Hi, I'd like us to do a remote-control whale for the pool: it swims, blows water out of its back and has a blue light up there. It's for kids of eight and up, sold on the summer shelf at a low price, so cost matters a great deal. We plan on 200,000 a year. It has to look like a whale, with its back just out of the water and a tail that sways as it goes, and it must roll upright by itself. It should do 0.3 m/s, turn on the spot, answer at 15 m and spout at least 150 mm high.

It works with our existing two-stick 2.4 GHz handset and our USB charging stick, so 3.7 V. Budget 1.7 W with everything running, for 0.7 hours. The box tray takes 390 x 135 x 75 mm with the tail straight, and I want it under 225 g. Chlorinated water is normal. No finger may reach anything driven, everything must stop when it's lifted out, and any battery must need a screwdriver to get at. The toy standards' 70 N pull applies to the tail, lengthwise and sideways. With the tail bent as far as it goes, another 10 N across its end mustn't break it, nor 24 N upward on a fin tip.

We're a toy moulder with hand assembly. Toolroom limit: no more than two side slides in any mould. And no soldering once a toy is on the final line; that all happens on the electrical bench beforehand.

---

**Floating low on a small weight**

The mass limit and the waterline pull against each other, so I start there. A whale that fills the tray sensibly has a rigid body about 172 mm long and 65 mm wide and high. Taking its sections as ellipses, that is roughly 370 cm³. If I seal the whole hull, it needs about 300 g to sink until only its back shows, and I have 225 g. It would also need some 370 mm of watertight seam with screws and fins crossing it.

So the outer shell floods. Inside it sits a dry tub, 79.8 x 34.4 mm in plan and 36.5 mm deep, with its lid welded on. The tub's air, a foam block under the forehead and foam in the tail do the floating. Three stainless plates of 31 x 22.6 x 1.5 mm lie at the keel (about 665 mm² x 4.5 mm x 7.9 g/cm³ = 24 g), with the cell just above them. Weight low and air high should roll it upright, but I estimate the centre of gravity only 0.6 mm under the centre of buoyancy, so this needs a tank.

**Pushing and turning**

I consider three ways to drive it. A powered tail looks right, but 0.1 N of push at the flukes, 185 mm behind the first hinge, is 18.5 mN m. A small motor good for 0.3 mN m would need a 60:1 gearbox, a crank and a moving seal. One propeller with a rudder cannot turn at a standstill, and the rudder needs its own actuator. Two propellers, one under each fin and 68 mm apart, steer by running at different speeds or in opposite directions. The head then yaws from side to side and a free tail follows in a wave. They are of opposite hands, so their torques cancel.

Each motor is a 7 mm coreless one of 7 ohm and 20,000 rpm at 3.7 V. Stall current is 3.7/7 = 0.53 A and stall torque about 0.93 mN m. I estimate 0.21 mN m for an 11 mm propeller and 0.08 for the shaft seal, 0.29 in all. That gives 20,000 x (1 - 0.29/0.93), or roughly 13,700 rpm, at 0.17 A, with 0.17² x 7 = 0.2 W of heat. The continuous limit is 0.30 mN m, so there is almost no margin. On a full cell, at 4.2 V, the load rises to about 0.34 mN m and passes that limit, so the controller must hold these motors back at full stick, which isn't in the model yet. A 13 mm propeller at the same speed would take (13/11)⁵ = 2.3 times the torque and overload the motor. The drive is direct, and the motor's own bushes are the only bearings.

The motor sits in a nacelle held by four struts in a duct, all one ABS moulding. A snap-on polypropylene grille closes the rear, and the thickest rod that goes straight in between its bars is 6.4 mm. A slotted cowl covers the front.

**The spout**

A third motor of the same type turns a 10 mm acetal impeller at the bottom of the tub, some 35 mm under water, so it primes itself. A pump up in the back would have to suck air first. At 8,000 rpm it would take 0.094 A from the cell and bring the whole whale to 0.47 A, or 1.74 W, 2% over the budget. So the controller must pulse it at 62%, for about 7,500 rpm; the model still has two thirds and 8,000. At 62% the motor carries (0.62 - 7,500/20,000) x 0.53 = 0.13 A, of which the cell gives 62%, or 0.081 A. The jet drops from about 220 mm to 190. The vane tips run at 3.7 m/s, and ½ρv² is 6.8 kPa. A 150 mm jet needs about 1.6 kPa counted from the waterline, and the rest covers losses in the 3 mm hose, its 1.5 mm spigots and the 1.2 mm nozzle.

**A tail that follows**

The tail is six hollow rings and a fluke piece on seven upright hinges, each free through 17° either way, or 119° in all. Four hinges would need 30° each for the same curl. At the first hinge, with a half width of 22 mm, that opens the skin by about 12 mm on the outside of the bend instead of 7.

At each hinge two tongues lie between two ears, with a headed 2 mm stainless pin through them. The 70 N lengthwise pull splits into 35 N per tongue. The smallest tongue, the lower one on the flukes, has (5.6 - 2.1) x 1.8 = 6.3 mm² beside its hole, so 5.6 MPa. Sideways loads are worse, because the stops take them. The first four rings therefore carry two decks, 1.9 mm thick, that tie their sides together and stop the next ring. The first ring stops on a bulkhead in the back shell. Foam in each link carries that link's weight, so a curled tail does not pull the whale over.

**Keeping the dry part dry**

Three shafts run through greased nitrile lip rings under cemented caps. No loose lead crosses the tub's wall: the leads of the propeller motors, and a short lead with a connector for the cell, plug into headers set in cups in the tub, and the cups are then filled with epoxy. So are the motor housings behind their motors, round the two wires.

For charging, a socket in the skin would be one more leak and one more thing to corrode. I take the cell out instead, through a belly hatch with four captive M2 screws. The hatch is a deep tray, and its rim squeezes a 2.6 mm silicone ring by 0.65 mm, a quarter. The cell follows from the budget: 1.7 W / 3.7 V x 0.7 h = 0.32 Ah, so a 400 mAh pouch of 32 x 20 x 8 mm.

Two stainless posts reach through the belly, and the motors run only while water bridges them. Water stops 2.4 GHz, so the antenna stands in a hollow mast on the lid with its tip at z = 58, about 10 mm above the expected waterline.

**Moulds and the line**

At 200,000 a year the rigid plastic pieces are injection moulded, most of them in ABS, 1.5 mm in the hull and 1.3 mm in the tail and tub. Parting the hull along the whale's colour line gives a navy back and a white belly without paint. Belly, fins, cowls and tub need no slides, the back shell, pod and flukes one each, and a ring two for its hinge holes. Pins and posts are cold headed, foam is die-cut and ballast is stamped. Motors, seals, cell, switch, connectors and screws are bought.

The tub is finished on the bench: inserts, pump, posts, switch, board and plugged leads, then the lid. The pods and the tail are made up separately. On the line the back shell lies upside down and takes the float, tub, fins, pods and tail, with every screw driven from the belly side. The first hinge has its upper ear in the back and its lower ear in the belly, so closing the belly traps the tail. The cowls, cell and hatch follow. An owner opens only the hatch; the welded tub is replaced, not repaired.

**Against the brief**

Size is met: 350 x 120 x 65 mm with the tail straight. Mass is met on paper: I carry 175 g, and a piece-by-piece estimate comes nearer 199 g. Power is missed as drawn, at 1.74 W against 1.7. The slower pump would give 0.47 - 0.094 + 0.081 = 0.457 A, and x 3.7 V that is 1.69 W, too close to call on estimated currents. It is to be measured, and the propeller motors must be slowed further if it comes out higher. Running time is met on paper, using about 80% of the cell. The 3.7 V supply, blue light, screwdriver access, two slides at most and no soldering on the line are met. Pairing with the handset and the fit of the cell's plug in the charging stick are to be tested. Stopping when lifted out is provided for by the posts and is to be tested.

To be tested in water are speed (estimate 0.37 m/s), turning on the spot, the tail's sway, jet (estimate 190 mm), the 15 m range, waterline and self-righting. Finger access needs a probe at the grilles.

The lengthwise 70 N gives 5.6 MPa in the smallest tongue, but it also bends the ears, so it is to be tested. The sideways 70 N is to be tested: I estimate 30 to 35 MPa in the ABS, which it bears briefly but not for long. The 10 N past full curl is to be tested too; I estimate that the tail bears about 25 N, which is still less than a determined hand. The fin's root sees about 21 MPa in bending at 24 N, plus twist, because the load lies 32 mm behind the middle of the root; also to be tested. Chlorine life is to be tested and cost is not yet worked out.

Two more points stay open. The propeller motors need that lower full-stick setting or a smaller propeller, with their heat worked out over the 0.7 hours. The righting lever must grow, through more ballast at the keel, out of the 26 g left under the mass limit, and more foam under the back. Nor do I accept the open wedges between the rings, which can nip skin, though no motor closes them. Before release each link must run on smoothly under the edge of the one ahead, at every angle, so that no gap closes on a finger, and the stops, the tail's strength and the rings' moulds, which have no slide to spare, must be worked out again. Until then a tail that can't nip skin is missed: the model still has the open wedges between the rings, with the stops and rings as they were.

design.py (build123d, millimetres) builds the pieces and their assembly, and ends with product, the parts list, where each made piece names the folder of its shop programs. Its other words: bodies: what moves as one, the first standing still; joins: how the copies of a body hold; joints: a tree, each at 0 in the pose drawn; holds_by: the pair that keeps a setting, or hand, or load; stops: copies that meet at the end of a range; cables: drawn only; order: each copy with the way it comes from, and how far; show: about six seconds of the product at work; yearly: how many are made in a year; spec: the ratings, loads, sizes and flows of such a product; drives: what moves each axis; balances: it walks, flies, swims or balances. Part 1 of 3:

FILE: design.py
"""Remote-control spray whale. The nose is at x = 0, the tail runs toward +x, the whale's left side is -y."""
import math
from bisect import bisect
from collections import namedtuple
from functools import cache
from itertools import accumulate

from build123d import *


# ---------------------------------------------------------------- Skin
WALL = 1.5  # hull shells
THIN = 1.3  # tail rings, tub and small mouldings
DRAFT, CORE_DRAFT = 1.0, 0.7
SHUT_OFF = 3.5  # the lean of an edge along which cavity and core shut on each other
CORNER_R, ROOT_R = 0.7, 0.5  # inside corners between walls, and at the roots of ribs and bosses
PLAY = 0.25
SEAM_GAP = 0.1
HULL = (  # x, half width, keel, seam, crown, fullness above and below the seam, height of the blowhole's hump
    (0, 0.3, 43.4, 44, 44.4, 2, 2, 0),
    (3, 8, 36, 44.3, 47.5, 2, 2, 0),
    (10, 14, 27.5, 45, 50.5, 2, 2, 0),
    (20, 19, 20, 45.7, 53, 2, 2, 0),
    (36, 23.5, 11.5, 46, 56.5, 2.1, 1.95, 0),
    (50, 26, 6.5, 45.7, 59, 2.1, 1.9, 0),
    (57, 27.5, 4.5, 44.5, 60, 2.15, 1.9, 0.6),
    (66, 29.5, 2.5, 41.5, 61.5, 2.2, 1.9, 2.8),
    (76, 31.3, 1, 38, 62.7, 2.3, 1.9, 2.1),
    (88, 32.3, 0, 35, 63.7, 2.4, 1.9, 0.8),
    (100, 32, 0, 33, 64, 2.6, 1.9, 0),
    (122, 29, 1, 33, 63.5, 2.85, 1.9, 0),
    (138, 25.8, 3.7, 30.5, 62.5, 2.85, 1.95, 0),
    (150, 24.2, 6.5, 28, 61.5, 2.55, 2, 0),
    (175, 21.2, 12.3, 28, 59.7, 2.3, 2, 0),
    (205, 17.5, 19, 28, 57.5, 2.3, 2, 0),  # runs on past the rear edge
)
HUMP_WIDTH = 8
TAIL = (  # x, half width, keel, widest line, crown
    (150, 24, 7, 30, 61.4),
    (165, 22.3, 10.3, 31.5, 60.4),
    (199, 18, 17, 35, 57.8),
    (223, 15.2, 20.5, 36, 55.2),
    (244, 13, 23.3, 36.5, 52.7),
    (265, 11.2, 25.8, 37, 50.3),
    (283, 9.8, 28.2, 37.5, 48),
    (299, 8.3, 30.6, 38, 45.7),
    (310, 7.2, 32.3, 38, 44.1),
)
TAIL_FULLNESS = 2.15
FIN = (  # y, leading edge, trailing edge, height of the chord, thickness
    (24, 93, 123, 34, 4.4),
    (32, 95.8, 123, 33.7, 4.4),
    (37, 98.3, 124.5, 32.7, 4.4),
    (43, 101, 129, 30, 4.4),
    (49, 106.5, 136, 24.8, 4.2),
    (53, 113.5, 142, 21.3, 3.6),
    (56.5, 123, 146.5, 19.2, 2.8),
    (59, 134, 149, 18.2, 2),
    (60, 143, 147.5, 18, 1.4),
)
FLUKE = (  # y, leading edge, trailing edge, height of the chord, thickness
    (0, 303, 331.5, 38.2, 4),
    (6, 304, 334, 38.3, 4),
    (13, 310.3, 338, 38.9, 3.8),
    (25, 317.5, 343, 40.3, 3.3),
    (36, 326, 346.5, 41.7, 2.7),
    (43, 335, 349, 42.7, 2.1),
    (46, 342, 350, 43.2, 1.7),
    (47, 347, 349.3, 43.4, 1.3),
)
STOCK = (  # the root of the flukes: x, half width, keel, widest line, crown, how far it spreads into the flukes, fullness
    (290, 9.5, 29.5, 38, 47, 0, 2.15),
    (303, 9, 31.3, 38, 45.3, 0, 2.15),
    (310, 8.5, 32.5, 38, 44.1, 1.8, 1.7),
    (318, 6.5, 34, 38, 42.8, 4.5, 1.3),
    (326, 3.5, 35.5, 38, 41.2, 3.5, 1.25),
    (331, 1, 37.3, 38, 39, 0.5, 1.25),
)
DORSAL = ((138, 2.5, 62.2), (147, 5, 63.7), (155, 6.3, 64.7), (162, 6.8, 64.9), (167, 6.2, 63.8), (171.5, 3.5, 59.7))  # x, half width, crest
DORSAL_SINK = 0.45  # its flanks run out this far under the skin
SNOUT_RIDGE = (7, 61, 4, 0.45)  # from, to, half width, height
NOSTRIL = (66, 3.4, (6, 2.4, 2.4), 28)  # the swellings beside the blowhole: x, y, half sizes, splay
EYE_X, EYE_Z, EYEBALL_R, EYE_PROUD = 70, 46, 1.9, 0.35
EYELID = (6, 1.2, 3.2, 0.4)  # half length, depth and height; how far it stands out
PLEATS, PLEAT_STEP, PLEAT_DEPTH = 12, 0.035, 0.4  # each side; their pitch is a share of the girth
PLEAT_FROM, PLEAT_STAGGER, PLEAT_TO = 22, 2.5, 96
LONG_PLEATS, LONG_PLEAT_TO = 6, 146  # those nearest the keel run on over the hatch
FOLDS = (  # the brow, and the fold that runs from under the eye along the fin's root: x, height
    ((61, 47.5), (66, 50), (72, 50.7), (80, 49.5), (90, 46)),
    ((72, 42), (82, 41.5), (100, 42), (114, 40), (127, 37), (147, 36)),
)
FOLD_DEPTH = 0.35

# ---------------------------------------------------------------- Tail hinges
HINGE_X = (165, 199, 223, 244, 265, 283, 299)
POSE = (-15, -16, -15, -14, -15, -14, -11)
SWING = 17
EAR_R = (7, 6, 5.5, 5, 4.5, 4.2, 4)
EDGE_SWEEP = (32, 33, 32, 29, 24, 14, -6)  # how far the side of a rear edge lies ahead of its hinge, in degrees
EDGE_HOLLOW = 12  # the edge leaves the ear this much steeper than its chord
EAR_GAP = 0.4
EAR_PLAY = 0.3  # between an ear and its tongue
EAR_TOP, EAR_BOTTOM = 2.8, (3.7, 3.4, 3.2, 3, 2.9, 2.9, 2.9)  # thickness of the ears at the pin
TONGUE_R, TONGUE_FLARE = (4, 4.2, 4, 3.7, 3.4, 3.1, 2.8), (20, 22, 22, 22, 22, 22, 12)
TONGUE_T, TONGUE_DRAFT = (2, 2, 2, 1.8, 1.8, 1.8, 1.8), 0.6
DECKED, STOP_T, STOP_Z, STOP_CLEAR = 4, 1.9, (32.8, 40.2), 1.6  # two decks brace each of the first rings: how many rings, thickness, heights, distance from the next pin
BULKHEAD_T, BULKHEAD_FACE = 2.3, ((-8, 12.6), (-13, 16.6), (-18.5, 25.5))  # the wall across the back's rear end: thickness at its root, and the corners of its front face from the first hinge
BULKHEAD_FLUSH_Z, BULKHEAD_LEAN = 50, 1.2  # its stop faces are flush with the rear edge down to this height, and lean forward below it
VENT, VENT_Z = (10, 5), 52.5  # its window, which lets the air out as the hull floods
STOP_PROUD = 1  # the decks meet the next ring so many degrees before the edges would
PIN_D, PIN_HEAD_D, PIN_HEAD_H, PIN_SLIP = 2, 3, 2.5, 0.1  # a pin is knurled into the upper tongue and slips through the lower
PIN_L = (46, 37, 31, 26, 21, 16, 11.5)
KNURL_PRESS = 0.02  # a plain shank's press; the knurl bites deeper
TAIL_FLOAT_T, TAIL_FLOAT_R, TAIL_FLOAT_GRIP = 6, 1, 0.5  # closed-cell foam that carries each link's own weight afloat
TAIL_FLOATS = ((1.5, 20, 21), (1.5, 13, 20), (1.5, 13, 18), (1.5, 10, 12), (1.5, 8, 9), (1.5, 7.5, 8.5), (4, 13, 14))  # behind its hinge: front edge, rear corners, rear point

# ---------------------------------------------------------------- Screws and bosses
SCREW_D, SCREW_HEAD_D, SCREW_HEAD_H, SHORT_SCREW = 2, 3.8, 1.66, 8  # pan-head tapping screws
M2_L, M2_HEAD, M2_THREAD, M2_WAIST_D = 10, (4, 1.6), 3.5, 1.4  # the hatch's captive screws, with ISO 7045 heads
INSERT_D, INSERT_L, INSERT_BOSS_D, INSERT_SINK = 3, 4, 5.4, 1.5  # their heat-set inserts
KEEPER, KEEPER_SEAT = (4, 0.8), (4.3, 3.6)  # the tapped washer that is run over a hatch screw's thread onto its waist: across, thick; its seat: width and depth
PILOT_D, PILOT_DEPTH, CLEAR_D, BOSS_D, WELL_D, FLANGE = 1.65, 13, 2.3, 4, 4.3, 1.4
SHELL_SCREWS = ((14, 0, 38), (63, 19, 44), (63, -19, 44), (153, 10, 47), (153, -10, 47))  # x, y, height at which the bosses meet
SPIGOT = 1.2  # depth of a back boss in its belly well
LOCATOR_X, LOCATOR_D, LOCATOR_DROP = (30, 48, 80, 94, 143), 2, 2  # pegs that keep the rims flush

# ---------------------------------------------------------------- Openings in the shells
GILL_X, GILL_W, GILL_Y, GILL_TOP, GILL_SLANT = (80, 86, 92), 1.9, 19.5, 26, 12
BLOWHOLE_X, LIGHT_X = 65, 102
POD_NOTCH = (101.3, 137.7, 17)  # from and to at the sill, and its height
SCREEN_SLOT, SCREEN_PITCH, CONTACT_HOLE_D = (1.3, 7), 2.7, 3.6
CONTACT_RING_D, CONTACT_RING_Z, CONTACT_BOSS = 5.6, 5, (7.8, 6.2)  # the sunk ring round a contact's hole
BUTTON_HOLE_D, BUTTON_DISH = 8.2, (11, 1.6)  # the dish lets a fingertip follow the button in: width and depth
BUTTON_COLLAR = (12.2, 3.5)  # it ties the belly together between the hatch's ears: width and height

# ---------------------------------------------------------------- Drives
MOTOR_D, MOTOR_L, SHAFT_D, SHAFT_L = 7, 16.5, 1, 7  # 716 coreless motor
HUB_PRESS = 0.05
PRESS, BOND_GAP, MOTOR_PILOT = 0.05, 0.06, 2.8  # a motor's seat centres it at the far end, and is drafted from there
SHOULDER, SHAFT_HOLE_D, SEAL_D, SEAL_T, SEAL_ROOM = 1, 1.3, 4, 1.5, 0.2  # the bore is the seal's nominal size, and a little longer
SEAL_RIM_D, SEAL_LIP_D, SEAL_HEEL, CAP_D, CAP_T = 4.1, 0.9, 0.6, 4.7, 1.1
CAP_Z = SHOULDER + SEAL_T + SEAL_ROOM
CAP_GATE_X = CAP_D / 2 - 0.6  # a flat on the cap keeps the gate's stub off its seat
GLAND_L = CAP_Z + CAP_T
POD_X, POD_Y, POD_Z = 127, 34, 22  # the middle of the motor's face
NACELLE_R, NACELLE_L, NACELLE_TAIL_R = 4.9, 20, 3.4
DUCT_BORE_R, DUCT_R, DUCT_FROM, DUCT_TO = 8.4, 9.5, -5, 8
NECK_R, BEAD_R, BEAD_Z, BEAD_LAND = 9.65, 10.15, 6.8, 0.2  # the grille snaps over this bead
BARBS, BARB_W, SNAP_PLAY = 4, 3.6, 0.05
STRUTS, STRUT_T, STRUT_L = 4, 1.2, 4
WING_SCREW_R, WING_SCREW_AHEAD, WING_END, WING_DRAFT = 8.2, 13, 2.4, 0.5  # a wing on each side of the nacelle
WING_TAPER = (5, 0.6)  # how far a wing's front corner is cut back to clear the cowl's wall, along and across
PEG_D, PEG_AHEAD, PEG_L, PEG_BOSS_D, PEG_PLAY = 2, 8, 3.6, 3.4, 0.15  # the fin's peg, which locates pod and cowl
GRILLE_R, GRILLE_LAP, GRILLE_END, GRILLE_BAR = 11.2, 3, 10.5, 1.2
HUB_D, HUB_FROM, HUB_L = 3.4, 4.4, 4
BLADE = ((1.2, 1.1, 1), (2.5, 1.7, 0.9), (3.7, 1.9, 0.8), (4.8, 1.6, 0.75), (5.5, 0.8, 0.7))  # radius, half width, thickness
PROP_R, BLADES, BLADE_EDGE, BLADE_SLOPES = BLADE[-1][0], 3, 0.3, (0.42, 0.08)  # slopes at a radius of 0.5 and at 1.5 beyond the tip, for a pitch of about 5.5
WIRE_PITCH = 2  # where a twin lead leaves its motor
FIN_SCREWS, FIN_TAB, FIN_TAB_T = ((108, 24), (118, 23.5)), (103.8, 121.8, 20.8), 2  # the tab: from, to, inner edge
FIN_RIB_X, FIN_RIB_T, FIN_RIB_END, FIN_RIB_Z = (104.8, 113, 120.8), 1.6, 38, 27.2  # ribs under the tab
FIN_SEAT_Z, FIN_RELIEF, FIN_ROOT_R = 33, 1, 0.4
SADDLE_X, SADDLE_T, SADDLE_W = (109.5, FIN_RIB_X[-1]), 1.2, 6.4
COWL = (  # x, middle, half width, keel
    (98, 29, 3.5, 27),
    (100.5, 30, 6.6, 20.6),
    (104.3, 32, 9.8, 15.4),
    (110, 34.2, 12.7, 12.5),
    (116, 34.6, 13.2, 11.5),
    (130, 34.6, 13.2, 11.3),
)
COWL_RIM_Z, COWL_FULLNESS, COWL_DROP = 32, 2.7, 2.5
COWL_SLOT_X, COWL_SLOT = (106.5, 112.5, 117.5), (2.4, 28.5, 37.5)  # width, from, to

# ---------------------------------------------------------------- Dry tub and pump
TUB_X, TUB_HALF, TUB_R, FLOOR_Z, RIM_Z = (68.2, 148), 17.2, 7, 13.5, 50
TUB_SCREWS, LUG_R, LUG_T = ((86, 20.6), (86, -20.6), (151.4, 0)), 2.9, 2
TUB_CLEAR = 0.6  # the tub's lower rear corners are cut back this far from the belly's wall
LID_LIP = 2
WELD_RIDGE, WELD_RIDGE_FLANK = (0.6, 0.4), 30  # the energy directors on the tub's two rims: width and height
POT, POT_WALL, POT_COVER, POT_SEAT = (5.3, 8.5), 1.1, 2, 4  # a cup in which a lead is plugged to the tub and then potted: size, wall, resin over the plug, depth of the socket's seat
MOTOR_POT = (81.6, 10.7)
PUMP_X, VOLUTE_R, VOLUTE_DEPTH, CHANNEL_W, COVER_PLUG = 75, 5.7, 4.5, 2.4, 0.6
PUMP_FACE_Z, PUMP_SEAT_L = FLOOR_Z + GLAND_L, 10
IMPELLER_R, VANES, VANE_T, IMPELLER_H = 5, 5, 0.9, 3.4
INLET_D, INLET_Z = 3.6, 3.8
HOSE_D, HOSE_BORE, SPOUT_D, SPOUT_BORE, SPOUT_L, SPOUT_TIP = 5, 3, 3.6, 1.5, 6, (2.7, 1.4)  # the tip's width and the length of its cone
RISER_PAD_HALF = 7
NOZZLE_D, JET_D, NOZZLE_SEAT_Z, NOZZLE_L, NOZZLE_FLANGE_D, NOZZLE_PILOT = 3.4, 1.2, 57.9, 6.4, 7.4, 0.8
TURRET_BORE, TURRET_WALL = 6, 1.2  # the lid's turret carries the nozzle, and lets the hose through
LENS_D, LENS_TOP, LENS_SEAT_Z, LENS_SPIGOT, LENS_FLANGE_D = 5.4, 65, 57, 2, 7.4  # seat, spigot and flange
LED_D, LED_FLANGE_D, LED_H, LED_LEGS = 3, 3.8, 5.16, 4
SWITCH_X, SWITCH_D, SWITCH_L, SWITCH_FLANGE_D, PLUNGER_D, PLUNGER_L, BUTTON_TRAVEL = 86, 6, 8, 7.6, 2.5, 9.5, 1.5
BUTTON_D, BUTTON_Z, BUTTON_H = 7.2, 0.2, 6
CONTACT_X, CONTACT_Y, CONTACT_D, CONTACT_L, CONTACT_HEAD = 75, 10.2, 2, 14, (3.4, 1)
POTTING_CUP = (4.2, 2.2)  # width and depth of the cup round a contact's head
COLLAR_Z = 18  # top of the bosses on the tub's floor

# ---------------------------------------------------------------- Cell, hatch, board and trim
CELL_WELL_X, CELL_WELL_HALF, CELL_WELL_R, CEILING_Z = (97, 136), 10.5, 0.8, 25.5
CELL, CELL_X, CELL_Z = (32, 20, 8), 113.25, 13  # 802030 pouch with its protection board
CELL_RIB_Y, CELL_RIB_L = 8, 26  # the cell lies against these ribs, and its pad lets it swell
INLINE, INLINE_NOSE, INLINE_SOCKET_L, INLINE_GRIP, INLINE_AT = (6.5, 4.2), (5, 2.8, 5), 10, 6, (133.6, 2)  # Molex 51005 and 51006, two ways: section, the plug's nose, lengths, where they meet
INLINE_REST_Z, INLINE_REST_PITCH = 7.5, 4  # the plugged pair is stowed behind the cell, on two ribs in the hatch
PAD, PAD_R = (24, 14, 3), 2
GROOVE, GROOVE_Z, GROOVE_DEPTH = (1.2, 3.6), 19.5, 2.4  # measured from the cell well. It lies deep in the tub, so that the hatch is a stiff tray
GASKET_W, GASKET_T, GASKET_SQUEEZE, HATCH_RIB = 1.8, 2.6, 0.65, (1.5, 2.7)  # silicone of 40 Shore A
GASKET_STRETCH = 0.45  # it is moulded so much inside the groove's inner wall, 2% of its length, and hugs that wall
HATCH_MARGIN, HATCH_EAR_R, HATCH_GAP, HATCH_WELL_D = 4.2, 4, 0.35, 4.6
HATCH_POST_D, HATCH_WEB_T, HATCH_WEB_R = 6.8, 2, 0.9  # a web ties each post to the tray
HATCH_SCREWS = ((88.4, 10.7), (88.4, -10.7), (144.2, 6.5), (144.2, -6.5))
HATCH_GATE_X = HATCH_SCREWS[-1][0] + HATCH_EAR_R - 0.4  # a flat on the rear ears keeps the gate's stub off the belly
BOARD, BOARD_X, BOARD_Z, BOARD_R = (48, 28, 1.2), 115, 34, 2
BOARD_SCREWS, BOARD_HOLE_D = ((116, 0), (127, 9)), 2.2
BOARD_RESTS = ((99.5, 5.2), (99.5, -5.2), (127, -9))
Header = namedtuple("Header", "ways pitch size proud wall pin_x pin_d pin_l hole_d")  # proud: how far its plug stands out of it
PH2 = Header(2, 2, (4.5, 5.9, 6), 2, 0.55, -0.55, 0.5, 3.4, 0.75)  # JST PH
ZH2 = Header(2, 1.5, (3.5, 4.5, 4.5), 1.1, 0.45, -0.45, 0.5, 2.7, 0.73)  # JST ZH
PICO2 = Header(2, 1.25, (3.2, 4.25, 4.2), 1.5, 0.45, 0.45, 0.3, 2.3, 0.5)  # Molex PicoBlade
PH3, ZH3, PICO3 = (h._replace(ways=3, size=(h.size[0], h.size[1] + h.pitch, h.size[2])) for h in (PH2, ZH2, PICO2))  # their middle way stays empty
SOCKET, SOCKET_PITCH, SOCKET_PIN_X, SOCKET_PIN_L, PLUG_PROUD = PH2.size, PH2.pitch, PH2.pin_x, PH2.pin_l, PH2.proud  # the potted sockets
SOCKETS = {  # each kind of lead has a plug of its own on the board: x, y, header
    "cell": (135, 0, PH2), "switch": (94.5, 0, PH3), "right motor": (101, 10.3, ZH2), "left motor": (101, -10.3, ZH2),
    "pump": (93.5, -8, PICO2), "lamp": (LIGHT_X, 0, ZH3), "contacts": (93.5, 8.5, PICO3),
}
CELL_POT_X = 133.3  # its cup hangs in the well, and is the cell's end stop
ANTENNA_AT, ANTENNA_D, ANTENNA_HOLE_D = (135, -7.5), 0.6, 0.85
ANTENNA_Z, ANTENNA_BEND_R = (BOARD_Z - 1, 42, 58), 2  # foot, step and tip; 31 long over the board, a quarter wave
MAST_AT, MAST_BORE, MAST_TOP = (125, -7.5), 2.2, 59.8  # the lid's hollow mast carries the antenna's tip above the water
BALLAST, BALLAST_PLATES, BALLAST_R, BALLAST_TAPER = (31, 22.6, 1.5), 3, 2, (7, 3)  # plates in the hatch, under the cell; how far the rear corners are cut back, along and across
BALLAST_X, BALLAST_Z, BALLAST_REST_Y = 112.2, 6, 6
BALLAST_PIN_D, BALLAST_PIN_PITCH, BALLAST_HOLE_D = 2.4, 16, 3
FLOAT, FLOAT_X, FLOAT_Z, FLOAT_R, FLOAT_RIB_PITCH = (20, 34, 12), 46, 38, 6, 12  # closed-cell foam
WIRE_D, SUPPLY_WIRE_D = 0.9, 1.1  # over the insulation of AWG 28 and AWG 26


# ---------------------------------------------------------------- Lofted bodies
def blend(rows, x, warp=float):
    """The row at x, on curves through the given rows that never overshoot them."""
    knots = [warp(r[0]) for r in rows]
    k = min(max(sum(r[0] <= x for r in rows) - 1, 0), len(rows) - 2)
    rates = [[(v - u) / (q - p) for u, v in zip(a[1:], b[1:])] for a, b, p, q in zip(rows, rows[1:], knots, knots[1:])]
    slopes = [[2 * p * q / (p + q) if p * q > 0 else 0 for p, q in zip(rates[max(i - 1, 0)], rates[min(i, len(rates) - 1)])] for i in (k, k + 1)]
    h = knots[k + 1] - knots[k]
    t = (warp(x) - knots[k]) / h
    return [(1 + 2 * t) * (1 - t) ** 2 * a + t * (1 - t) ** 2 * h * p + t * t * (3 - 2 * t) * b + t * t * (t - 1) * h * q
            for a, b, p, q in zip(rows[k][1:], rows[k + 1][1:], *slopes)]


def steps(a, b, count):
    return [a + (b - a) * k / (count - 1) for k in range(count)]


def rise(run, degrees=DRAFT):
    return run * math.tan(math.radians(degrees))


def arch_points(half, high, fullness, shares, lean=0.0, hump=0.0):
    """Points (y, z) at these shares of the way over an arch from +half to -half, and the arch's length. Fullness 2 is an ellipse."""
    fine = []
    for t in steps(0, math.pi, 301):
        up = abs(math.sin(t)) ** (2 / fullness)
        y = (half - lean * up) * math.copysign(abs(math.cos(t)) ** (2 / fullness), math.cos(t))
        fine.append((y, high * up + hump * up * math.exp(-((y / HUMP_WIDTH) ** 2))))
    run = [0, *accumulate(math.dist(a, b) for a, b in zip(fine, fine[1:]))]
    spots = [(min(bisect(run, s * run[-1]), len(run) - 1), s * run[-1]) for s in shares]
    return [[a + (b - a) * (s - run[i - 1]) / (run[i] - run[i - 1]) for a, b in zip(fine[i - 1], fine[i])] for i, s in spots], run[-1]


def arch(x, y, z, half, high, fullness, draft=0.0, hump=0.0, spans=12):
    """Half a section across x, that stands on (y, z) and leans in by its draft."""
    lean = min(rise(abs(high), draft), half / 2)
    points, length = arch_points(half, high, fullness, steps(0, 1, spans + 1), lean, hump)
    ways = [Vector(0, -lean, way * high).normalized() * (length / spans) for way in (1, -1)]
    return Edge.make_spline([Vector(x, y + u, z + v) for u, v in points], ways, parameters=list(range(spans + 1)), scale=False)


def closed(edge):
    return Wire([edge, Edge.make_line(edge @ 1, edge @ 0)])


def hull_row(x, wall=0.0):
    """The hull's row at x, taken in by a wall."""
    half, keel, seam, crown, *rest = blend(HULL, x, math.sqrt)
    if wall:
        near = [(blend(HULL, max(x + wall * math.sin(t), 0), math.sqrt), wall * math.cos(t)) for t in steps(-1.5, 1.5, 21)]
        pick, other = (min, max) if wall > 0 else (max, min)
        half, keel, crown = pick(r[0] - w for r, w in near), other(r[1] + w for r, w in near), pick(r[3] - w for r, w in near)
    return half, keel, seam, crown, *rest


def hull_arch(x, side, wall=0.0, shift=0.0):
    half, keel, seam, crown, above, below, hump = hull_row(x, wall)
    foot = seam + shift
    if side > 0:
        return arch(x, 0, foot, half, crown - foot, above, 2 * DRAFT, hump, 24)
    return arch(x, 0, foot, half, keel - foot, below, 2 * DRAFT)


@cache
def hull(side, wall=0.0):
    """The solid hull above (1) or below (-1) the seam, or whole (0). With a wall, the room inside, which reaches past the seam."""
    start, end = max(2.2 * wall, 0.02), HULL[-1][0] - 3 + wall
    stations = [u * u for u in steps(math.sqrt(start), math.sqrt(end), 43)]
    if not side:
        return Solid.make_loft([Wire([hull_arch(x, 1, wall), hull_arch(x, -1, wall)]) for x in stations])
    return Solid.make_loft([closed(hull_arch(x, side, wall, -side * 0.6 if wall else side * SEAM_GAP / 2)) for x in stations])


def oval_body(rows, start, end, wall=0.0, shift=0.0):
    """A smooth solid along x through rows like TAIL's or STOCK's, moved by shift."""
    sections = []
    for x in steps(start, end, 8):
        half, keel, mid, crown, *fairing = blend(rows, x)
        spread, fullness = fairing if fairing and not wall else (0, TAIL_FULLNESS)
        sections.append(Wire([arch(x + shift, 0, mid, half + spread - wall, high, fullness) for high in (crown - wall - mid, keel + wall - mid)]))
    return Solid.make_loft(sections)


def blade_row(rows, y):
    return blend(rows, min(abs(y), rows[-1][0]), lambda v: -math.sqrt(rows[-1][0] + 0.1 - v))


def blade(rows, start, shift=0.0):
    """A fin along y from start to its tip, through rows like FIN's."""
    tip, sections = rows[-1][0], []
    for t in steps(math.asin(start / tip), 1.5, 22) if start > 0 else steps(-1.5, 1.5, 41):
        y = tip * math.sin(t)
        front, rear, z, thick = blade_row(rows, y)
        halves = [arch(y, -(front + rear) / 2 - shift, z, (rear - front) / 2, way * thick / 2, 2.4, 20, spans=16) for way in (1, -1)]
        sections.append(Wire(halves).rotate(Axis.Z, 90))
    return Solid.make_loft(sections)


def ellipsoid(at, radii, turn=(0, 0, 0)):
    ball = Solid.make_sphere(1).rotate(Axis.Y, 90)
    return Pos(at) * Rot(*turn) * ball.transform_geometry(Matrix([[radii[0], 0, 0, 0], [0, radii[1], 0, 0], [0, 0, radii[2], 0]]))


def polar(r, degrees):
    return Vector(r * math.cos(math.radians(degrees)), r * math.sin(math.radians(degrees)))


def edge_corner(k):
    """Where the rear edge at hinge k leaves the side, measured from that hinge."""
    half = blend(TAIL, HINGE_X[k])[0]
    for _ in range(3):
        half = blend(TAIL, HINGE_X[k] - rise(half, EDGE_SWEEP[k]))[0]
    return Vector(-rise(half, EDGE_SWEEP[k]), half)


def ahead_of(k, swing=0.0, gap=0.0):
    """The plan of all that lies ahead of the rear edge at hinge k, and of what that edge sweeps as it swings."""
    corner, r = edge_corner(k), EAR_R[k]
    leave = EDGE_SWEEP[k] + math.degrees(math.asin(r / corner.length)) + EDGE_HOLLOW * (r / EAR_R[0]) ** 2
    start, way, corner = polar(r, leave - swing), polar(1, leave - swing + 90), corner.rotate(Axis.Z, -swing)
    with BuildSketch() as plan:
        with BuildLine():
            flank = TangentArc(start, corner, tangent=way)
            out = Line(corner, corner + (flank % 1) * 3)
            Polyline(out @ 1, ((out @ 1).X, 60), (-200, 60), (-200, 0), (0, 0), start)
        make_face()
        mirror(about=Plane.XZ)
        Circle(r + gap)
    return plan.sketch


def upright(plan, z0=-10, z1=80):
    return Solid.extrude(Pos(0, 0, z0) * plan.face(), (0, 0, z1 - z0))


def ear_faces(k):
    """Heights of the inner faces of the lower and the upper ear at hinge k."""
    _, keel, _, crown = blend(TAIL, HINGE_X[k])
    return keel + EAR_BOTTOM[k], crown - EAR_TOP


def tail_place(k):
    """The frame of the link behind hinge k, on that hinge's axis."""
    place = Location()
    for before, x, angle in zip((0, *HINGE_X), HINGE_X[: k + 1], POSE):
        place = place * Pos(x - before, 0, 0) * Rot(0, 0, angle)
    return place


def skin_point(x, side, share):
    """A point on the hull at a share of the girth from the right seam, and the outward normal there, within the section."""
    half, keel, seam, crown, above, below, hump = hull_row(x)
    high, fullness = (crown - seam, above) if side > 0 else (keel - seam, below)
    (a, b, c), _ = arch_points(half, high, fullness, (share - 0.005, share, share + 0.005), rise(abs(high), 2 * DRAFT), hump * (side > 0))
    return Vector(x, b[0], seam + b[1]), Vector(0, c[1] - a[1], a[0] - c[0]).normalized() * side


def roof_z(x, y, wall=WALL):
    """Height of the back over (x, y), a wall under its skin; the hump is left out."""
    half, _, seam, crown, fullness, *_ = hull_row(x, wall)
    return seam + (crown - seam) * (1 - (abs(y) / half) ** fullness) ** (1 / fullness)


def crown_z(x):
    return hull_row(x)[3] + hull_row(x)[6]


def pleat(n):
    """The cutter of the nth throat groove from the keel. Its lower flank never overhangs."""
    sections, stations = [], steps(PLEAT_FROM + n * PLEAT_STAGGER, *((LONG_PLEAT_TO, 20) if n < LONG_PLEATS else (PLEAT_TO, 12)))
    for x in stations:
        at, out = skin_point(x, -1, 0.5 - (n + 0.5) * PLEAT_STEP)
        depth = PLEAT_DEPTH - 0.7 * (x in (stations[0], stations[-1]))
        up, slope = Vector(0, -out.Z, out.Y), math.degrees(math.atan2(-out.Z, out.Y))
        root = at - out * depth
        sections.append(Wire.make_polygon([root, root + (out + up) * 0.8, root + (out - up / rise(1, min(slope - 3, 45))) * 0.8]))
    return Solid.make_loft(sections)


def fold(rows):
    """The cutter of a fold in the back's right flank: a ledge, and over it a drafted face that runs out into the skin."""
    sections, stations = [], steps(rows[0][0], rows[-1][0], 14)
    for x in stations:
        half, _, seam, crown, fullness, *_ = hull_row(x)
        z = blend(rows, x)[0]
        up = (z - seam) / (crown - seam)
        y = (half - rise(z - seam, 2 * DRAFT)) * (1 - up ** fullness) ** (1 / fullness) - FOLD_DEPTH + 0.6 * (x in (stations[0], stations[-1]))
        sections.append(Wire.make_polygon([(x, y, z), (x, y + 2, z - 1.2), (x, y - rise(12), z + 12)]))
    return Solid.make_loft(sections)


def both(shape):
    return [shape, shape.mirror(Plane.XZ)]


def dorsal_fin(wall=0.0):
    """The low fin over the first hinge; with a wall, the hollow under it."""
    sections = []
    for x in steps(DORSAL[0][0], HINGE_X[0] - 5 + WALL - wall if wall else DORSAL[-1][0], 12):
        half, crest = blend(DORSAL, x)
        high = crest - roof_z(x, 0, 0) + DORSAL_SINK
        bell = [(x, t * half, roof_z(x, t * half, wall) - DORSAL_SINK + high * math.cos(t * math.pi / 2) ** 2) for t in steps(1, -1, 13)]
        sections.append(closed(Edge.make_spline([Vector(p) for p in bell], parameters=list(range(len(bell))))))
    return Solid.make_loft(sections)


def head_features():
    """Snout ridge, the swellings at the blowhole, eyelids and eyes."""
    start, end, half, high = SNOUT_RIDGE
    ridge = Solid.make_loft([closed(arch(x, 0, crown_z(x) - 1, half, 1 + high - 0.8 * (x in (start, end)), 1.25, 30)) for x in steps(start, end, 12)])
    x, y, radii, splay = NOSTRIL
    nostril = ellipsoid((x, y, crown_z(x) - 2), radii, (0, -4, splay))
    at, out = min((skin_point(EYE_X, 1, s) for s in steps(0.01, 0.2, 80)), key=lambda p: abs(p[0].Z - EYE_Z))
    *radii, proud = EYELID
    lid = ellipsoid(at - out * (radii[1] - proud), radii, (math.degrees(math.asin(out.Z)), 0, 9))
    ball = Pos(at - out * (EYEBALL_R - EYE_PROUD - proud)) * Solid.make_sphere(EYEBALL_R).rotate(Axis.Z, -90)
    return [ridge, *both(nostril), *both(lid), *both(ball)]


def cowl_body(wall=0.0):
    stations = steps(COWL[0][0] + 1.6 * wall, COWL[-1][0] + wall, 18)
    sections = []
    for x in stations:
        middle, half, keel = blend(COWL, x)
        _, wider, deeper = blend(COWL, x + 0.1)
        half -= wall * math.hypot(1, (wider - half) * 10)
        keel += wall * math.hypot(1, (deeper - keel) * 10)
        sections.append(closed(arch(x, middle, COWL_RIM_Z + wall, half, keel - COWL_RIM_Z - wall, COWL_FULLNESS, 3 * DRAFT)))
    return Solid.make_loft(sections)


def under_chords(rows, ys, drop):
    """All that lies more than drop under the chords of a fin."""
    with BuildPart() as below:
        with BuildSketch(Plane.YZ):
            with BuildLine():
                line = Spline([(y, blade_row(rows, y)[2] - drop) for y in ys])
                Polyline(line @ 1, (ys[-1], -20), (ys[0], -20), line @ 0)
            make_face()
        extrude(amount=400, both=True)
    return below.part


def hull_plan(gap):
    """The hull's outline at the right fin's root."""
    with BuildSketch() as plan:
        with BuildLine():
            side = Spline([(x, hull_row(x)[0] + gap) for x in steps(80, 140, 13)])
            Polyline(side @ 1, (140, 0), (80, 0), side @ 0)
        make_face()
    return plan.sketch


# ---------------------------------------------------------------- Moulded features
def post(x, y, tip, root, d, draft=DRAFT):
    """A boss or cored hole along z: d across at its tip, wider by the draft at its root."""
    plane = Plane((x, y, tip), z_dir=(0, 0, root - tip))
    wide = d / 2 + rise(abs(root - tip), draft)
    return Solid.make_cone(d / 2, wide, abs(root - tip), plane) if draft else Solid.make_cylinder(d / 2, abs(root - tip), plane)


def pin_hole(x, y, z0, z1, d):
    return post(x, y, z0, z1, d, 0)


def pilot(x, y, mouth, end):
    """The cored hole for a tapping screw."""
    return post(x, y, end, mouth, PILOT_D - 2 * rise(abs(end - mouth), CORE_DRAFT), CORE_DRAFT)


def slab(xs, ys, r, root, tip, draft=DRAFT):
    """A rib, wall or pocket along z, of these sizes at its root and drafted toward its tip."""
    with BuildPart() as part:
        with BuildSketch(Plane.XY.offset(root)):
            with Locations((sum(xs) / 2, sum(ys) / 2)):
                if r:
                    RectangleRounded(xs[1] - xs[0], ys[1] - ys[0], r)
                else:
                    Rectangle(xs[1] - xs[0], ys[1] - ys[0])
        extrude(amount=tip - root, taper=draft)
    return part.part


def in_order(edges):
    """Edges from the nose aft."""
    return sorted(edges, key=lambda edge: [round(v, 2) for v in edge.center()])


def roots(part):
    """The edges along which the last feature met the part."""
    return in_order(part.edges(Select.NEW))


def rounded(body, end, r):
    """A wall or pocket along z, with the edges of its lower (0) or upper (-1) end rounded."""
    return body.fillet(r, in_order(body.edges().group_by(Axis.Z)[end]))


def footed(body, r):
    """A boss or wall that stands on its lower end, with a cove round its foot."""
    size = body.bounding_box()
    with BuildPart() as part:
        add(slab(around(size.center().X, size.size.X + 4 * r), around(size.center().Y, size.size.Y + 4 * r), 0, size.min.Z, size.min.Z - 1, 0))
        add(body)
        fillet(in_order(part.edges(Select.LAST).group_by(Axis.Z)[0]), r)
        split(bisect_by=Plane.XY.offset(size.min.Z))
    return part.part


def edges_on(part, line):
    """The edges of a part that run along a line."""
    middles = [edge @ 0.5 for edge in line.edges()]
    return in_order(edge for edge in part.edges() if any((edge @ 0.5 - middle).length < 0.01 for middle in middles))


def around(middle, size):
    return middle - size / 2, middle + size / 2


def turned(*profile):
    """A solid of revolution about z from (radius, z) corners."""
    with BuildPart() as part:
        with BuildSketch(Plane.XZ):
            with BuildLine():
                Polyline(*profile, close=True)
            make_face()
        revolve(axis=Axis.Z)
    return part.part


def tub_body(inset, root, tip, draft=DRAFT):
    """The tub's outline, taken in by inset."""
    return slab((TUB_X[0] + inset, TUB_X[1] - inset), (inset - TUB_HALF, TUB_HALF - inset), TUB_R - inset, root, tip, draft)


def well_body(offset, root, tip, draft=DRAFT):
    """The cell well's outline, grown by offset."""
    return slab((CELL_WELL_X[0] - offset, CELL_WELL_X[1] + offset), around(0, 2 * (CELL_WELL_HALF + offset)), CELL_WELL_R + offset, root, tip, draft)


def volute(offset, root, tip, draft=DRAFT):
    """The pump chamber with its tangential outlet, grown by offset."""
    r, reach = VOLUTE_R - CHANNEL_W / 2 - 0.3, PUMP_X - BLOWHOLE_X
    start = Vector(PUMP_X, 0) + polar(r, 180 - math.degrees(math.acos(r / reach)))
    with BuildPart() as part:
        with BuildSketch(Plane.XY.offset(root)):
            with Locations((PUMP_X, 0)):
                Circle(VOLUTE_R + offset)
        extrude(amount=tip - root, taper=draft)
        with BuildSketch(Plane.XY.offset(root)):
            SlotCenterPoint((start + Vector(BLOWHOLE_X, 0)) / 2, (BLOWHOLE_X, 0), CHANNEL_W + 2 * offset)
        extrude(amount=tip - root, taper=draft)
    return part.part


def hatch_plan(gap=0.0):
    with BuildSketch() as plan:
        middle, grow = sum(CELL_WELL_X) / 2, HATCH_MARGIN + gap
        with Locations((middle, 0)):
            RectangleRounded(CELL_WELL_X[1] - CELL_WELL_X[0] + 2 * grow, 2 * (CELL_WELL_HALF + grow), CELL_WELL_R + grow)
        for x, y in HATCH_SCREWS:
            SlotCenterPoint((x + math.copysign(5, middle - x), y), (x, y), 2 * (HATCH_EAR_R + gap))
    return plan.sketch


def gill(x, grow=0.0):
    """The cutter of one gill slot on the right side."""
    with BuildPart() as part:
        add(slab(around(0, GILL_W + 0.4 + 2 * grow), (-grow, 16), 0, 0, GILL_TOP + grow, 0.6))
        with BuildSketch(Plane.YZ):
            Polygon((-1, 11 + grow), (7, GILL_TOP + 1 + grow), (-1, GILL_TOP + 1 + grow), align=None)
        extrude(amount=3, both=True, mode=Mode.SUBTRACT)
    return Pos(x, GILL_Y, 0) * Rot(0, 0, -GILL_SLANT) * part.part


def pod_notch():
    """The gap in the belly's right rim for fin, duct and lead."""
    return slab(POD_NOTCH[:2], (20.3, 50), 0, POD_NOTCH[2], 36, -SHUT_OFF)


def tongue_faces(k, side):
    """Heights of the outer and the inner face of the upper (1) or lower (-1) tongue at hinge k."""
    outer = ear_faces(k)[side > 0] - side * EAR_PLAY
    return outer, outer - side * TONGUE_T[k]


def tongue_plan(k, reach):
    """A round nose on the axis of hinge k, whose flanks flare toward the ring's wall."""
    start = polar(TONGUE_R[k], 90 + TONGUE_FLARE[k])
    end = Vector(reach, start.Y + rise(reach - start.X, TONGUE_FLARE[k]))
    with BuildSketch() as plan:
        with BuildLine():
            ThreePointArc(start, (-TONGUE_R[k], 0), (start.X, -start.Y))
            Polyline(start, end, (end.X, -end.Y), (start.X, -start.Y))
        make_face()
    return plan.sketch


def ear_pad(k, side, x):
    """The flat inside an ear whose hinge lies at x; it runs out forward into the ring's wall."""
    z = ear_faces(k)[side > 0]
    flat = [(x + u, z - side * rise(u, TONGUE_DRAFT)) for u in (20, -TONGUE_R[k] - 0.5)]
    with BuildPart() as pad:
        with BuildSketch(Plane.XZ):
            with BuildLine():
                Polyline(*flat, (x - 25, z + side * 10), (x + 20, z + side * 10), close=True)
            make_face()
        extrude(amount=30, both=True)
    return pad.part


def deck_plates(x, length):
    """The planes of the two decks, whose ends lie just ahead of a hinge at x. They are drafted toward the front."""
    with BuildPart() as plates:
        with BuildSketch(Plane.YZ.offset(x - STOP_CLEAR)):
            with Locations([(0, z) for z in STOP_Z]):
                Rectangle(60, STOP_T)
        extrude(amount=-length, taper=TONGUE_DRAFT)
    return plates.part


def stop_decks(k, x):
    """The decks that tie the sides of the ring ahead of hinge k, which lies at x. The next ring passes inside this ring's edge, and stops on their ends."""
    with BuildPart() as decks:
        add(deck_plates(x, x + 8))
        add(Pos(x, 0, 0) * upright(ahead_of(k, STOP_PROUD)), mode=Mode.INTERSECT)
        add(ring_body(k - 1, THIN / 3), mode=Mode.INTERSECT)
        add(swept_ahead(k - 1), mode=Mode.SUBTRACT)
    return decks.part


def swept_ahead(k):
    """All that lies ahead of the front edge of the link behind hinge k."""
    return upright(ahead_of(k, SWING + STOP_PROUD * (0 < k <= DECKED), EAR_GAP), -20, 90)


def spine(k, side):
    """The pad inside a ring that carries the tongue of hinge k. Its face is drafted for a core drawn forward."""
    z = tongue_faces(k, side)[1]
    with BuildPart() as pad:
        with BuildSketch(Plane.XZ):
            with BuildLine():
                Polyline(*[(u, z - side * rise(u, TONGUE_DRAFT)) for u in (-30, 60)], (60, z + side * 30), (-30, z + side * 30), close=True)
            make_face()
        extrude(amount=40, both=True)
        add(upright(tongue_plan(k, 50), -20, 100), mode=Mode.INTERSECT)
    return pad.part


def tongue(k, side):
    """The spine's front end, which reaches in between the ears ahead. Its outer face is drafted too."""
    under_ear = Pos(0, 0, tongue_faces(k, side)[0]) * Rot(0, -side * TONGUE_DRAFT, 0) * pin_hole(0, 0, 0, -side * 2 * TONGUE_T[k], 2 * (EAR_R[k] + 2))
    return spine(k, side) & under_ear


def tongue_hole(k, side):
    outer, inner = tongue_faces(k, side)
    return pin_hole(0, 0, inner - side * 0.1, outer + side * 20, PIN_D - KNURL_PRESS if side > 0 else PIN_D + PIN_SLIP)


def ear_hole(k, side, x):
    face = ear_faces(k)[side > 0]
    return pin_hole(x, 0, face - side * 0.1, face + side * 20, (PIN_HEAD_D if side > 0 else PIN_D) + PLAY)


def ring_body(k, wall=0.0):
    return oval_body(TAIL, HINGE_X[k] - 13 - wall, HINGE_X[k + 1] + 9 + wall, wall, -HINGE_X[k])


def stock_body(wall=0.0):
    return oval_body(STOCK, STOCK[0][0] + 3 - wall, STOCK[-1][0] - 3.5 * wall, wall, -HINGE_X[-1])


def blade_slope(r):
    return BLADE_SLOPES[0] + (BLADE_SLOPES[1] - BLADE_SLOPES[0]) * (r - 0.5) / (PROP_R + 1)


def propeller_blade():
    """One twisted blade along x. Its sections are lenses with a narrow land at each edge."""
    sections, z = [], HUB_FROM + HUB_L / 2
    for r in steps(BLADE[0][0], PROP_R, 9):
        half, thick = blend(BLADE, r)
        lean = blade_slope(r) * half
        back, face = (Edge.make_bezier((r, -way * half, z - way * (lean - BLADE_EDGE / 2)), (r, 0, z + way * (thick - BLADE_EDGE / 2)), (r, way * half, z + way * (lean + BLADE_EDGE / 2)))
                      for way in (1, -1))
        sections.append(Wire([back, Edge.make_line(back @ 1, face @ 0), face, Edge.make_line(face @ 1, back @ 0)]))
    return Solid.make_loft(sections)


# ---------------------------------------------------------------- Hull
def back_bosses():
    """x, y and the lower end of each screw boss in the back."""
    return [*SHELL_SCREWS, *[(x, y, RIM_Z) for x, y in TUB_SCREWS], *[(x, way * y, FIN_SEAT_Z) for x, y in FIN_SCREWS for way in (1, -1)]]


def bulkhead():
    """It ties the back's sides, and stops the first ring; on that ring's hinge. Its stop faces lean off the rear edge by their draft."""
    foot, flush, top = STOP_Z[0] - STOP_T, BULKHEAD_FLUSH_Z, 66
    side = [*BULKHEAD_FACE, (BULKHEAD_FACE[0][0] + BULKHEAD_T, BULKHEAD_FACE[-1][1])]
    with BuildPart() as wall:
        with BuildSketch(Plane.XY.offset(top)):
            Polygon(*[(x, -y) for x, y in side], *reversed(side), align=None)
        extrude(amount=foot - top, taper=TONGUE_DRAFT)
        add(Solid.extrude(Pos(rise(top - flush, BULKHEAD_LEAN), 0, top) * ahead_of(0).face(), (-rise(top, BULKHEAD_LEAN), 0, -top)), mode=Mode.INTERSECT)
    return wall.part


def vent(length):
    with BuildPart() as window:
        with BuildSketch(Plane.YZ.offset(HINGE_X[0] + BULKHEAD_FACE[0][0] - 0.2)):
            with Locations((0, VENT_Z)):
                SlotOverall(*VENT)
        extrude(amount=length, taper=-DRAFT)
    return window.part


BLOWHOLE_Z = NOZZLE_SEAT_Z + THIN + 0.3  # the underside of the back's boss


def fin_boss(x, y):
    """The boss for a screw of the right fin, on a rib that ties it to the flank. The rib is relieved at the rim, where its root runs out."""
    with BuildPart() as boss:
        with BuildSketch(Plane.XY.offset(66)):
            with Locations((x, y)):
                Circle(BOSS_D / 2 + rise(66 - FIN_SEAT_Z, CORE_DRAFT))
            SlotCenterPoint((x, 30), (x, FIN_TAB[2] + 0.7), WALL + 0.45)
            offset(amount=CORNER_R)
            offset(amount=-CORNER_R)
        extrude(amount=FIN_SEAT_Z - 66, taper=CORE_DRAFT)
        add(slab(around(x, 2 * BOSS_D), (hull_row(x, WALL)[0] - FIN_RELIEF, 45), 0, FIN_SEAT_Z, FIN_SEAT_Z + FIN_RELIEF), mode=Mode.SUBTRACT)
    return boss.part


def make_back_shell():
    limit = hull(0, WALL / 2) + dorsal_fin(WALL / 2)
    with BuildPart() as ribs:
        add([post(x, y, z, 66, BOSS_D, CORE_DRAFT) for x, y, z in back_bosses() if z > FIN_SEAT_Z])
        add([slab(around(x, WALL + 0.2), around(0, FLOAT[1] - 8), CORNER_R, 60, FLOAT_Z + FLOAT[2]) for x in around(FLOAT_X, FLOAT_RIB_PITCH)])
        add(limit, mode=Mode.INTERSECT)
    with BuildPart() as fin_bosses:
        add([boss for x, y in FIN_SCREWS for boss in both(fin_boss(x, y))])
        add(limit, mode=Mode.INTERSECT)
    with BuildPart() as inside:
        add(post(BLOWHOLE_X, 0, BLOWHOLE_Z, 66, NOZZLE_D + 2 * (THIN + PLAY)))
        add(post(HINGE_X[0], 0, ear_faces(0)[1], 66, PIN_HEAD_D + 2 * WALL))
        add(limit, mode=Mode.INTERSECT)
    with BuildPart() as locators:
        for x in LOCATOR_X:
            half, _, seam, *_ = hull_row(x, WALL)
            y = half - LOCATOR_D / 2 - 0.4
            add(both(post(x, y, seam - LOCATOR_DROP, seam + 20, LOCATOR_D, CORE_DRAFT)))
            add(both(slab(around(x, THIN), (y, y + 4), 0, seam + 20, seam + 0.5, CORE_DRAFT)))
        add(hull(0, WALL / 2), mode=Mode.INTERSECT)
    with BuildPart() as shell:
        add(hull(1))
        add([cutter for rows in FOLDS for cutter in both(fold(rows))], mode=Mode.SUBTRACT)
        for feature in (dorsal_fin(), *head_features()):
            add(feature)
        add(hull(1, WALL), mode=Mode.SUBTRACT)
        add(dorsal_fin(WALL), mode=Mode.SUBTRACT)
        add(Pos(HINGE_X[0], 0, 0) * bulkhead() & limit)
        fillet(roots(shell), ROOT_R)
        add(ribs.part)
        fillet(roots(shell), ROOT_R)
        add(fin_bosses.part)
        fillet([edge for edge in roots(shell) if edge.center().Z > FIN_SEAT_Z + FIN_RELIEF + 0.1], FIN_ROOT_R)
        add([inside.part, locators.part])
        add(vent(2 * BULKHEAD_T), mode=Mode.SUBTRACT)
        add(Pos(HINGE_X[0], 0, 0) * upright(ahead_of(0)), mode=Mode.INTERSECT)
        add([pilot(x, y, z, min(roof_z(x, y) - 0.4, z + PILOT_DEPTH)) for x, y, z in back_bosses()], mode=Mode.SUBTRACT)
        add(post(HINGE_X[0], 0, ear_faces(0)[1] + 4, ear_faces(0)[1] - 0.1, PIN_HEAD_D + PLAY - 0.05), mode=Mode.SUBTRACT)
        add([pin_hole(BLOWHOLE_X, 0, 50, 70, NOZZLE_D + 2 * PLAY), post(BLOWHOLE_X, 0, BLOWHOLE_Z + 0.6, BLOWHOLE_Z - 0.1, NOZZLE_D + 2 * PLAY, 35)], mode=Mode.SUBTRACT)
        add(pin_hole(LIGHT_X, 0, 50, 70, LENS_D + 2 * PLAY), mode=Mode.SUBTRACT)
    return shell.part


def button_dish():
    width, depth = BUTTON_DISH
    return Pos(SWITCH_X, 0, 0) * turned((0, -1), (width / 2 + 0.1, -1), (width / 2, 0.6), (BUTTON_HOLE_D / 2 - 0.1, depth + 0.1), (0, depth + 0.1))


def make_belly_shell():
    with BuildPart() as inside:
        add([post(x, y, z + SPIGOT, 0, WELL_D + 2 * THIN - 0.2, CORE_DRAFT) for x, y, z in SHELL_SCREWS])
        add(both(post(CONTACT_X, CONTACT_Y, CONTACT_BOSS[1], 0, CONTACT_BOSS[0])))
        add(post(HINGE_X[0], 0, ear_faces(0)[0], 0, PIN_HEAD_D + 2 * WALL))
        add(post(SWITCH_X, 0, BUTTON_COLLAR[1], 0, BUTTON_COLLAR[0]))
        add(hull(0, WALL / 2), mode=Mode.INTERSECT)
    with BuildPart() as shell:
        add(hull(-1))
        add([groove for n in range(PLEATS) for groove in both(pleat(n))], mode=Mode.SUBTRACT)
        add(hull(-1, WALL), mode=Mode.SUBTRACT)
        add(inside.part)
        add(Pos(HINGE_X[0], 0, 0) * upright(ahead_of(0)), mode=Mode.INTERSECT)
        add([post(x, y, z - FLANGE, -1, WELL_D, CORE_DRAFT) for x, y, z in SHELL_SCREWS], mode=Mode.SUBTRACT)
        add([pin_hole(x, y, z, z + 3, BOSS_D + 0.2) for x, y, z in SHELL_SCREWS], mode=Mode.SUBTRACT)
        add([pin_hole(x, y, z - 3, z + 1, CLEAR_D) for x, y, z in SHELL_SCREWS], mode=Mode.SUBTRACT)
        add([button_dish(), *both(post(CONTACT_X, CONTACT_Y, CONTACT_RING_Z, 0, CONTACT_RING_D))], mode=Mode.SUBTRACT)
        add([slot for x in GILL_X for slot in both(gill(x))], mode=Mode.SUBTRACT)
        add([upright(hatch_plan(HATCH_GAP), -1, 13),
             *[slab(around(PUMP_X + n * SCREEN_PITCH, SCREEN_SLOT[0]), around(0, SCREEN_SLOT[1]), 0.5, -1, 6, 0) for n in (-1, 0, 1)],
             post(SWITCH_X, 0, -1, BUTTON_COLLAR[1] + 1, BUTTON_HOLE_D, CORE_DRAFT),
             *both(pin_hole(CONTACT_X, CONTACT_Y, -1, 10, CONTACT_HOLE_D)),
             ear_hole(0, -1, HINGE_X[0]),
             *both(pod_notch())], mode=Mode.SUBTRACT)
    return shell.part

HATCH_HEAD_Z = FLOOR_Z - KEEPER_SEAT[1] - FLANGE
BALLAST_TOP = BALLAST_Z + BALLAST_PLATES * BALLAST[2]


def hatch_tray():
    """The tray's wall, with a post for each screw on a rounded web."""
    top = GROOVE_Z - GASKET_T + GASKET_SQUEEZE
    grow = HATCH_RIB[1] + rise(top)
    with BuildPart() as tray:
        with BuildSketch():
            with Locations((sum(CELL_WELL_X) / 2, 0)):
                RectangleRounded(CELL_WELL_X[1] - CELL_WELL_X[0] + 2 * grow, 2 * (CELL_WELL_HALF + grow), CELL_WELL_R + grow)
            with Locations(HATCH_SCREWS):
                Circle(HATCH_POST_D / 2 + rise(FLOOR_Z))
            for x, y in HATCH_SCREWS:
                SlotCenterPoint(((x + CELL_WELL_X[x > CELL_X]) / 2, y), (x, y), HATCH_WEB_T)
            offset(amount=HATCH_WEB_R)
            offset(amount=-HATCH_WEB_R)
        extrude(amount=FLOOR_Z, taper=DRAFT)
        add(well_body(grow - rise(FLOOR_Z), FLOOR_Z, top))
        add(well_body(HATCH_RIB[0], top, 0, CORE_DRAFT), mode=Mode.SUBTRACT)
        add(hull(0, WALL / 2), mode=Mode.INTERSECT)
    return tray.part


def make_hatch():
    """A deep tray, whose rim presses the gasket and whose floor carries the ballast. Its posts stop on the tub's floor."""
    with BuildPart() as ribs:
        add(both(slab(around(BALLAST_X, BALLAST[0] - 6), around(BALLAST_REST_Y, THIN), 0.5, 0, BALLAST_Z)))
        add([slab(around(x, THIN), around(0, INLINE_SOCKET_L + INLINE_GRIP), 0.5, 0, INLINE_REST_Z) for x in around(INLINE_AT[0], INLINE_REST_PITCH)])
        add([post(x, 0, BALLAST_TOP - 0.3, 0, BALLAST_PIN_D, CORE_DRAFT) for x in around(BALLAST_X, BALLAST_PIN_PITCH)])
        add(hull(0, WALL / 2), mode=Mode.INTERSECT)
    with BuildPart() as hatch:
        add(hull(-1))
        add(hull(-1, WALL), mode=Mode.SUBTRACT)
        add(hatch_tray())
        inner, outer = Wire.combine(roots(hatch), 1e-3).sort_by(SortBy.LENGTH)
        fillet(edges_on(hatch, inner), CORNER_R)
        fillet(edges_on(hatch, outer), ROOT_R)
        add(ribs.part)
        fillet(roots(hatch), ROOT_R)
        add([groove for n in range(LONG_PLEATS) for groove in both(pleat(n))], mode=Mode.SUBTRACT)
        add(upright(hatch_plan(), -1, GROOVE_Z), mode=Mode.INTERSECT)
        split(bisect_by=Plane.YZ.offset(HATCH_GATE_X), keep=Keep.BOTTOM)
        add([post(x, y, HATCH_HEAD_Z, -1, HATCH_WELL_D) for x, y in HATCH_SCREWS], mode=Mode.SUBTRACT)
        add([post(x, y, FLOOR_Z - KEEPER_SEAT[1], FLOOR_Z + 1, KEEPER_SEAT[0]) for x, y in HATCH_SCREWS], mode=Mode.SUBTRACT)
        add([pin_hole(x, y, 0, FLOOR_Z, CLEAR_D) for x, y in HATCH_SCREWS], mode=Mode.SUBTRACT)
    return hatch.part


# ---------------------------------------------------------------- Fins and pods
WING_X, WING_Y, INNER_WING_Y, PEG_X = POD_X - WING_SCREW_AHEAD, POD_Y + WING_SCREW_R, POD_Y - WING_SCREW_R, POD_X - PEG_AHEAD
PEG_ROOT_Z, PEG_TIP_Z = POD_Z + STRUT_T / 2 + 0.1, POD_Z + STRUT_T / 2 - PEG_L
KEY_T = STRUT_T + 2 * rise(BEAD_Z + WING_SCREW_AHEAD, WING_DRAFT)


def nacelle_room():
    """What the right pod's nacelle takes up between its saddles."""
    return Solid.make_cylinder(NACELLE_R, NACELLE_L, Plane((POD_X - NACELLE_L, POD_Y, POD_Z), z_dir=(1, 0, 0)))


@cache
def make_right_fin():
    with BuildPart() as saddles:
        add([slab(around(x, SADDLE_T + 0.2), around(POD_Y, SADDLE_W), 0, FIN_SEAT_Z, POD_Z + 2) for x in SADDLE_X])
        add(nacelle_room(), mode=Mode.SUBTRACT)
    with BuildPart() as fin:
        add(blade(FIN, FIN[0][0] + 2))
        add(upright(hull_plan(0.15)), mode=Mode.SUBTRACT)
        add(slab(FIN_TAB[:2], (FIN_TAB[2], POD_Y - 1), 2, FIN_SEAT_Z, FIN_SEAT_Z - FIN_TAB_T))
        add([slab(around(x, FIN_RIB_T), (FIN_TAB[2] + 0.6, FIN_RIB_END), 0, FIN_SEAT_Z - 0.6, FIN_RIB_Z) for x in FIN_RIB_X])
        add(saddles.part)
        add([post(WING_X, y, POD_Z + STRUT_T / 2, z, BOSS_D) for y, z in ((WING_Y, blade_row(FIN, WING_Y)[2]), (INNER_WING_Y, FIN_SEAT_Z - 0.6))])
        add(post(PEG_X, WING_Y, PEG_ROOT_Z, blade_row(FIN, WING_Y)[2], PEG_BOSS_D))
        add(Pos(PEG_X, WING_Y, 0) * turned((0, PEG_TIP_Z), (PEG_D / 2 - 0.4, PEG_TIP_Z), (PEG_D / 2 - 0.04, PEG_TIP_Z + 0.6), (PEG_D / 2, PEG_ROOT_Z), (0, PEG_ROOT_Z)))
        add([pin_hole(x, y, 25, 35, CLEAR_D) for x, y in FIN_SCREWS], mode=Mode.SUBTRACT)
        add([pilot(WING_X, y, POD_Z + STRUT_T / 2, POD_Z + SHORT_SCREW) for y in (WING_Y, INNER_WING_Y)], mode=Mode.SUBTRACT)
    return fin.part


def mirrored(piece):
    with BuildPart() as other:
        add(piece)
        mirror(about=Plane.XZ, mode=Mode.REPLACE)
    return other.part


def make_left_fin():
    return mirrored(make_right_fin())


def cowl_limit():
    return under_chords(FIN, steps(20, 52, 12), COWL_DROP)


@cache
def make_right_cowl():
    seat = POD_Z - STRUT_T / 2
    with BuildPart() as inside:
        add(slab(around(SADDLE_X[0], SADDLE_T + 0.3), around(POD_Y, SADDLE_W), 0, 10, POD_Z - 2))
        add(nacelle_room(), mode=Mode.SUBTRACT)
        add([post(WING_X, WING_Y, seat, 10, WELL_D + 2), post(PEG_X, WING_Y, seat - 0.1, 10, PEG_D + 2.3)])
        add(cowl_body(THIN / 2), mode=Mode.INTERSECT)
    with BuildPart() as cowl:
        add(cowl_body())
        add(cowl_body(THIN), mode=Mode.SUBTRACT)
        add(inside.part)
        add(cowl_limit(), mode=Mode.INTERSECT)
        split(bisect_by=Plane.YZ.offset(POD_X + DUCT_FROM - 0.2), keep=Keep.BOTTOM)
        add(hull(0, -0.2), mode=Mode.SUBTRACT)
        add([slab(around(x, COWL_SLOT[0]), COWL_SLOT[1:], 1, 5, POD_Z - 3, 0) for x in COWL_SLOT_X], mode=Mode.SUBTRACT)
        add(post(WING_X, WING_Y, seat - FLANGE, 5, WELL_D), mode=Mode.SUBTRACT)
        add([pin_hole(WING_X, WING_Y, 5, POD_Z, CLEAR_D), post(PEG_X, WING_Y, PEG_TIP_Z - 0.4, POD_Z, PEG_D + PEG_PLAY)], mode=Mode.SUBTRACT)
    return cowl.part


def make_left_cowl():
    return mirrored(make_right_cowl())


def motor_seat(length):
    """The bore for a motor whose face is at z = 0, the shaft's hole, the seal's bore and the cap's seat, each but the shaft's hole with its lead-in."""
    r = (MOTOR_D + BOND_GAP) / 2
    mouth = r + rise(length - MOTOR_PILOT, CORE_DRAFT)
    return turned((0, -length), (mouth + 0.1, -length), (mouth, 0.3 - length), (r, -MOTOR_PILOT), (r, 0), (SHAFT_HOLE_D / 2, 0), (SHAFT_HOLE_D / 2, SHOULDER),
                  (SEAL_D / 2, SHOULDER), (SEAL_D / 2, CAP_Z - 0.3), (SEAL_D / 2 + 0.12, CAP_Z), (CAP_D / 2, CAP_Z), (CAP_D / 2, GLAND_L - 0.3),
                  (CAP_D / 2 + 0.15, GLAND_L), (0, GLAND_L))


def wing_holes(start, length):
    """The holes through the pod's wings: a screw in each, and the peg in the outer."""
    holes = [(WING_SCREW_R, WING_SCREW_AHEAD, CLEAR_D), (-WING_SCREW_R, WING_SCREW_AHEAD, CLEAR_D), (WING_SCREW_R, PEG_AHEAD, PEG_D + PEG_PLAY)]
    return [Solid.make_cylinder(d / 2, length, Plane((x, start, -ahead), z_dir=(0, 1, 0))) for x, ahead, d in holes]
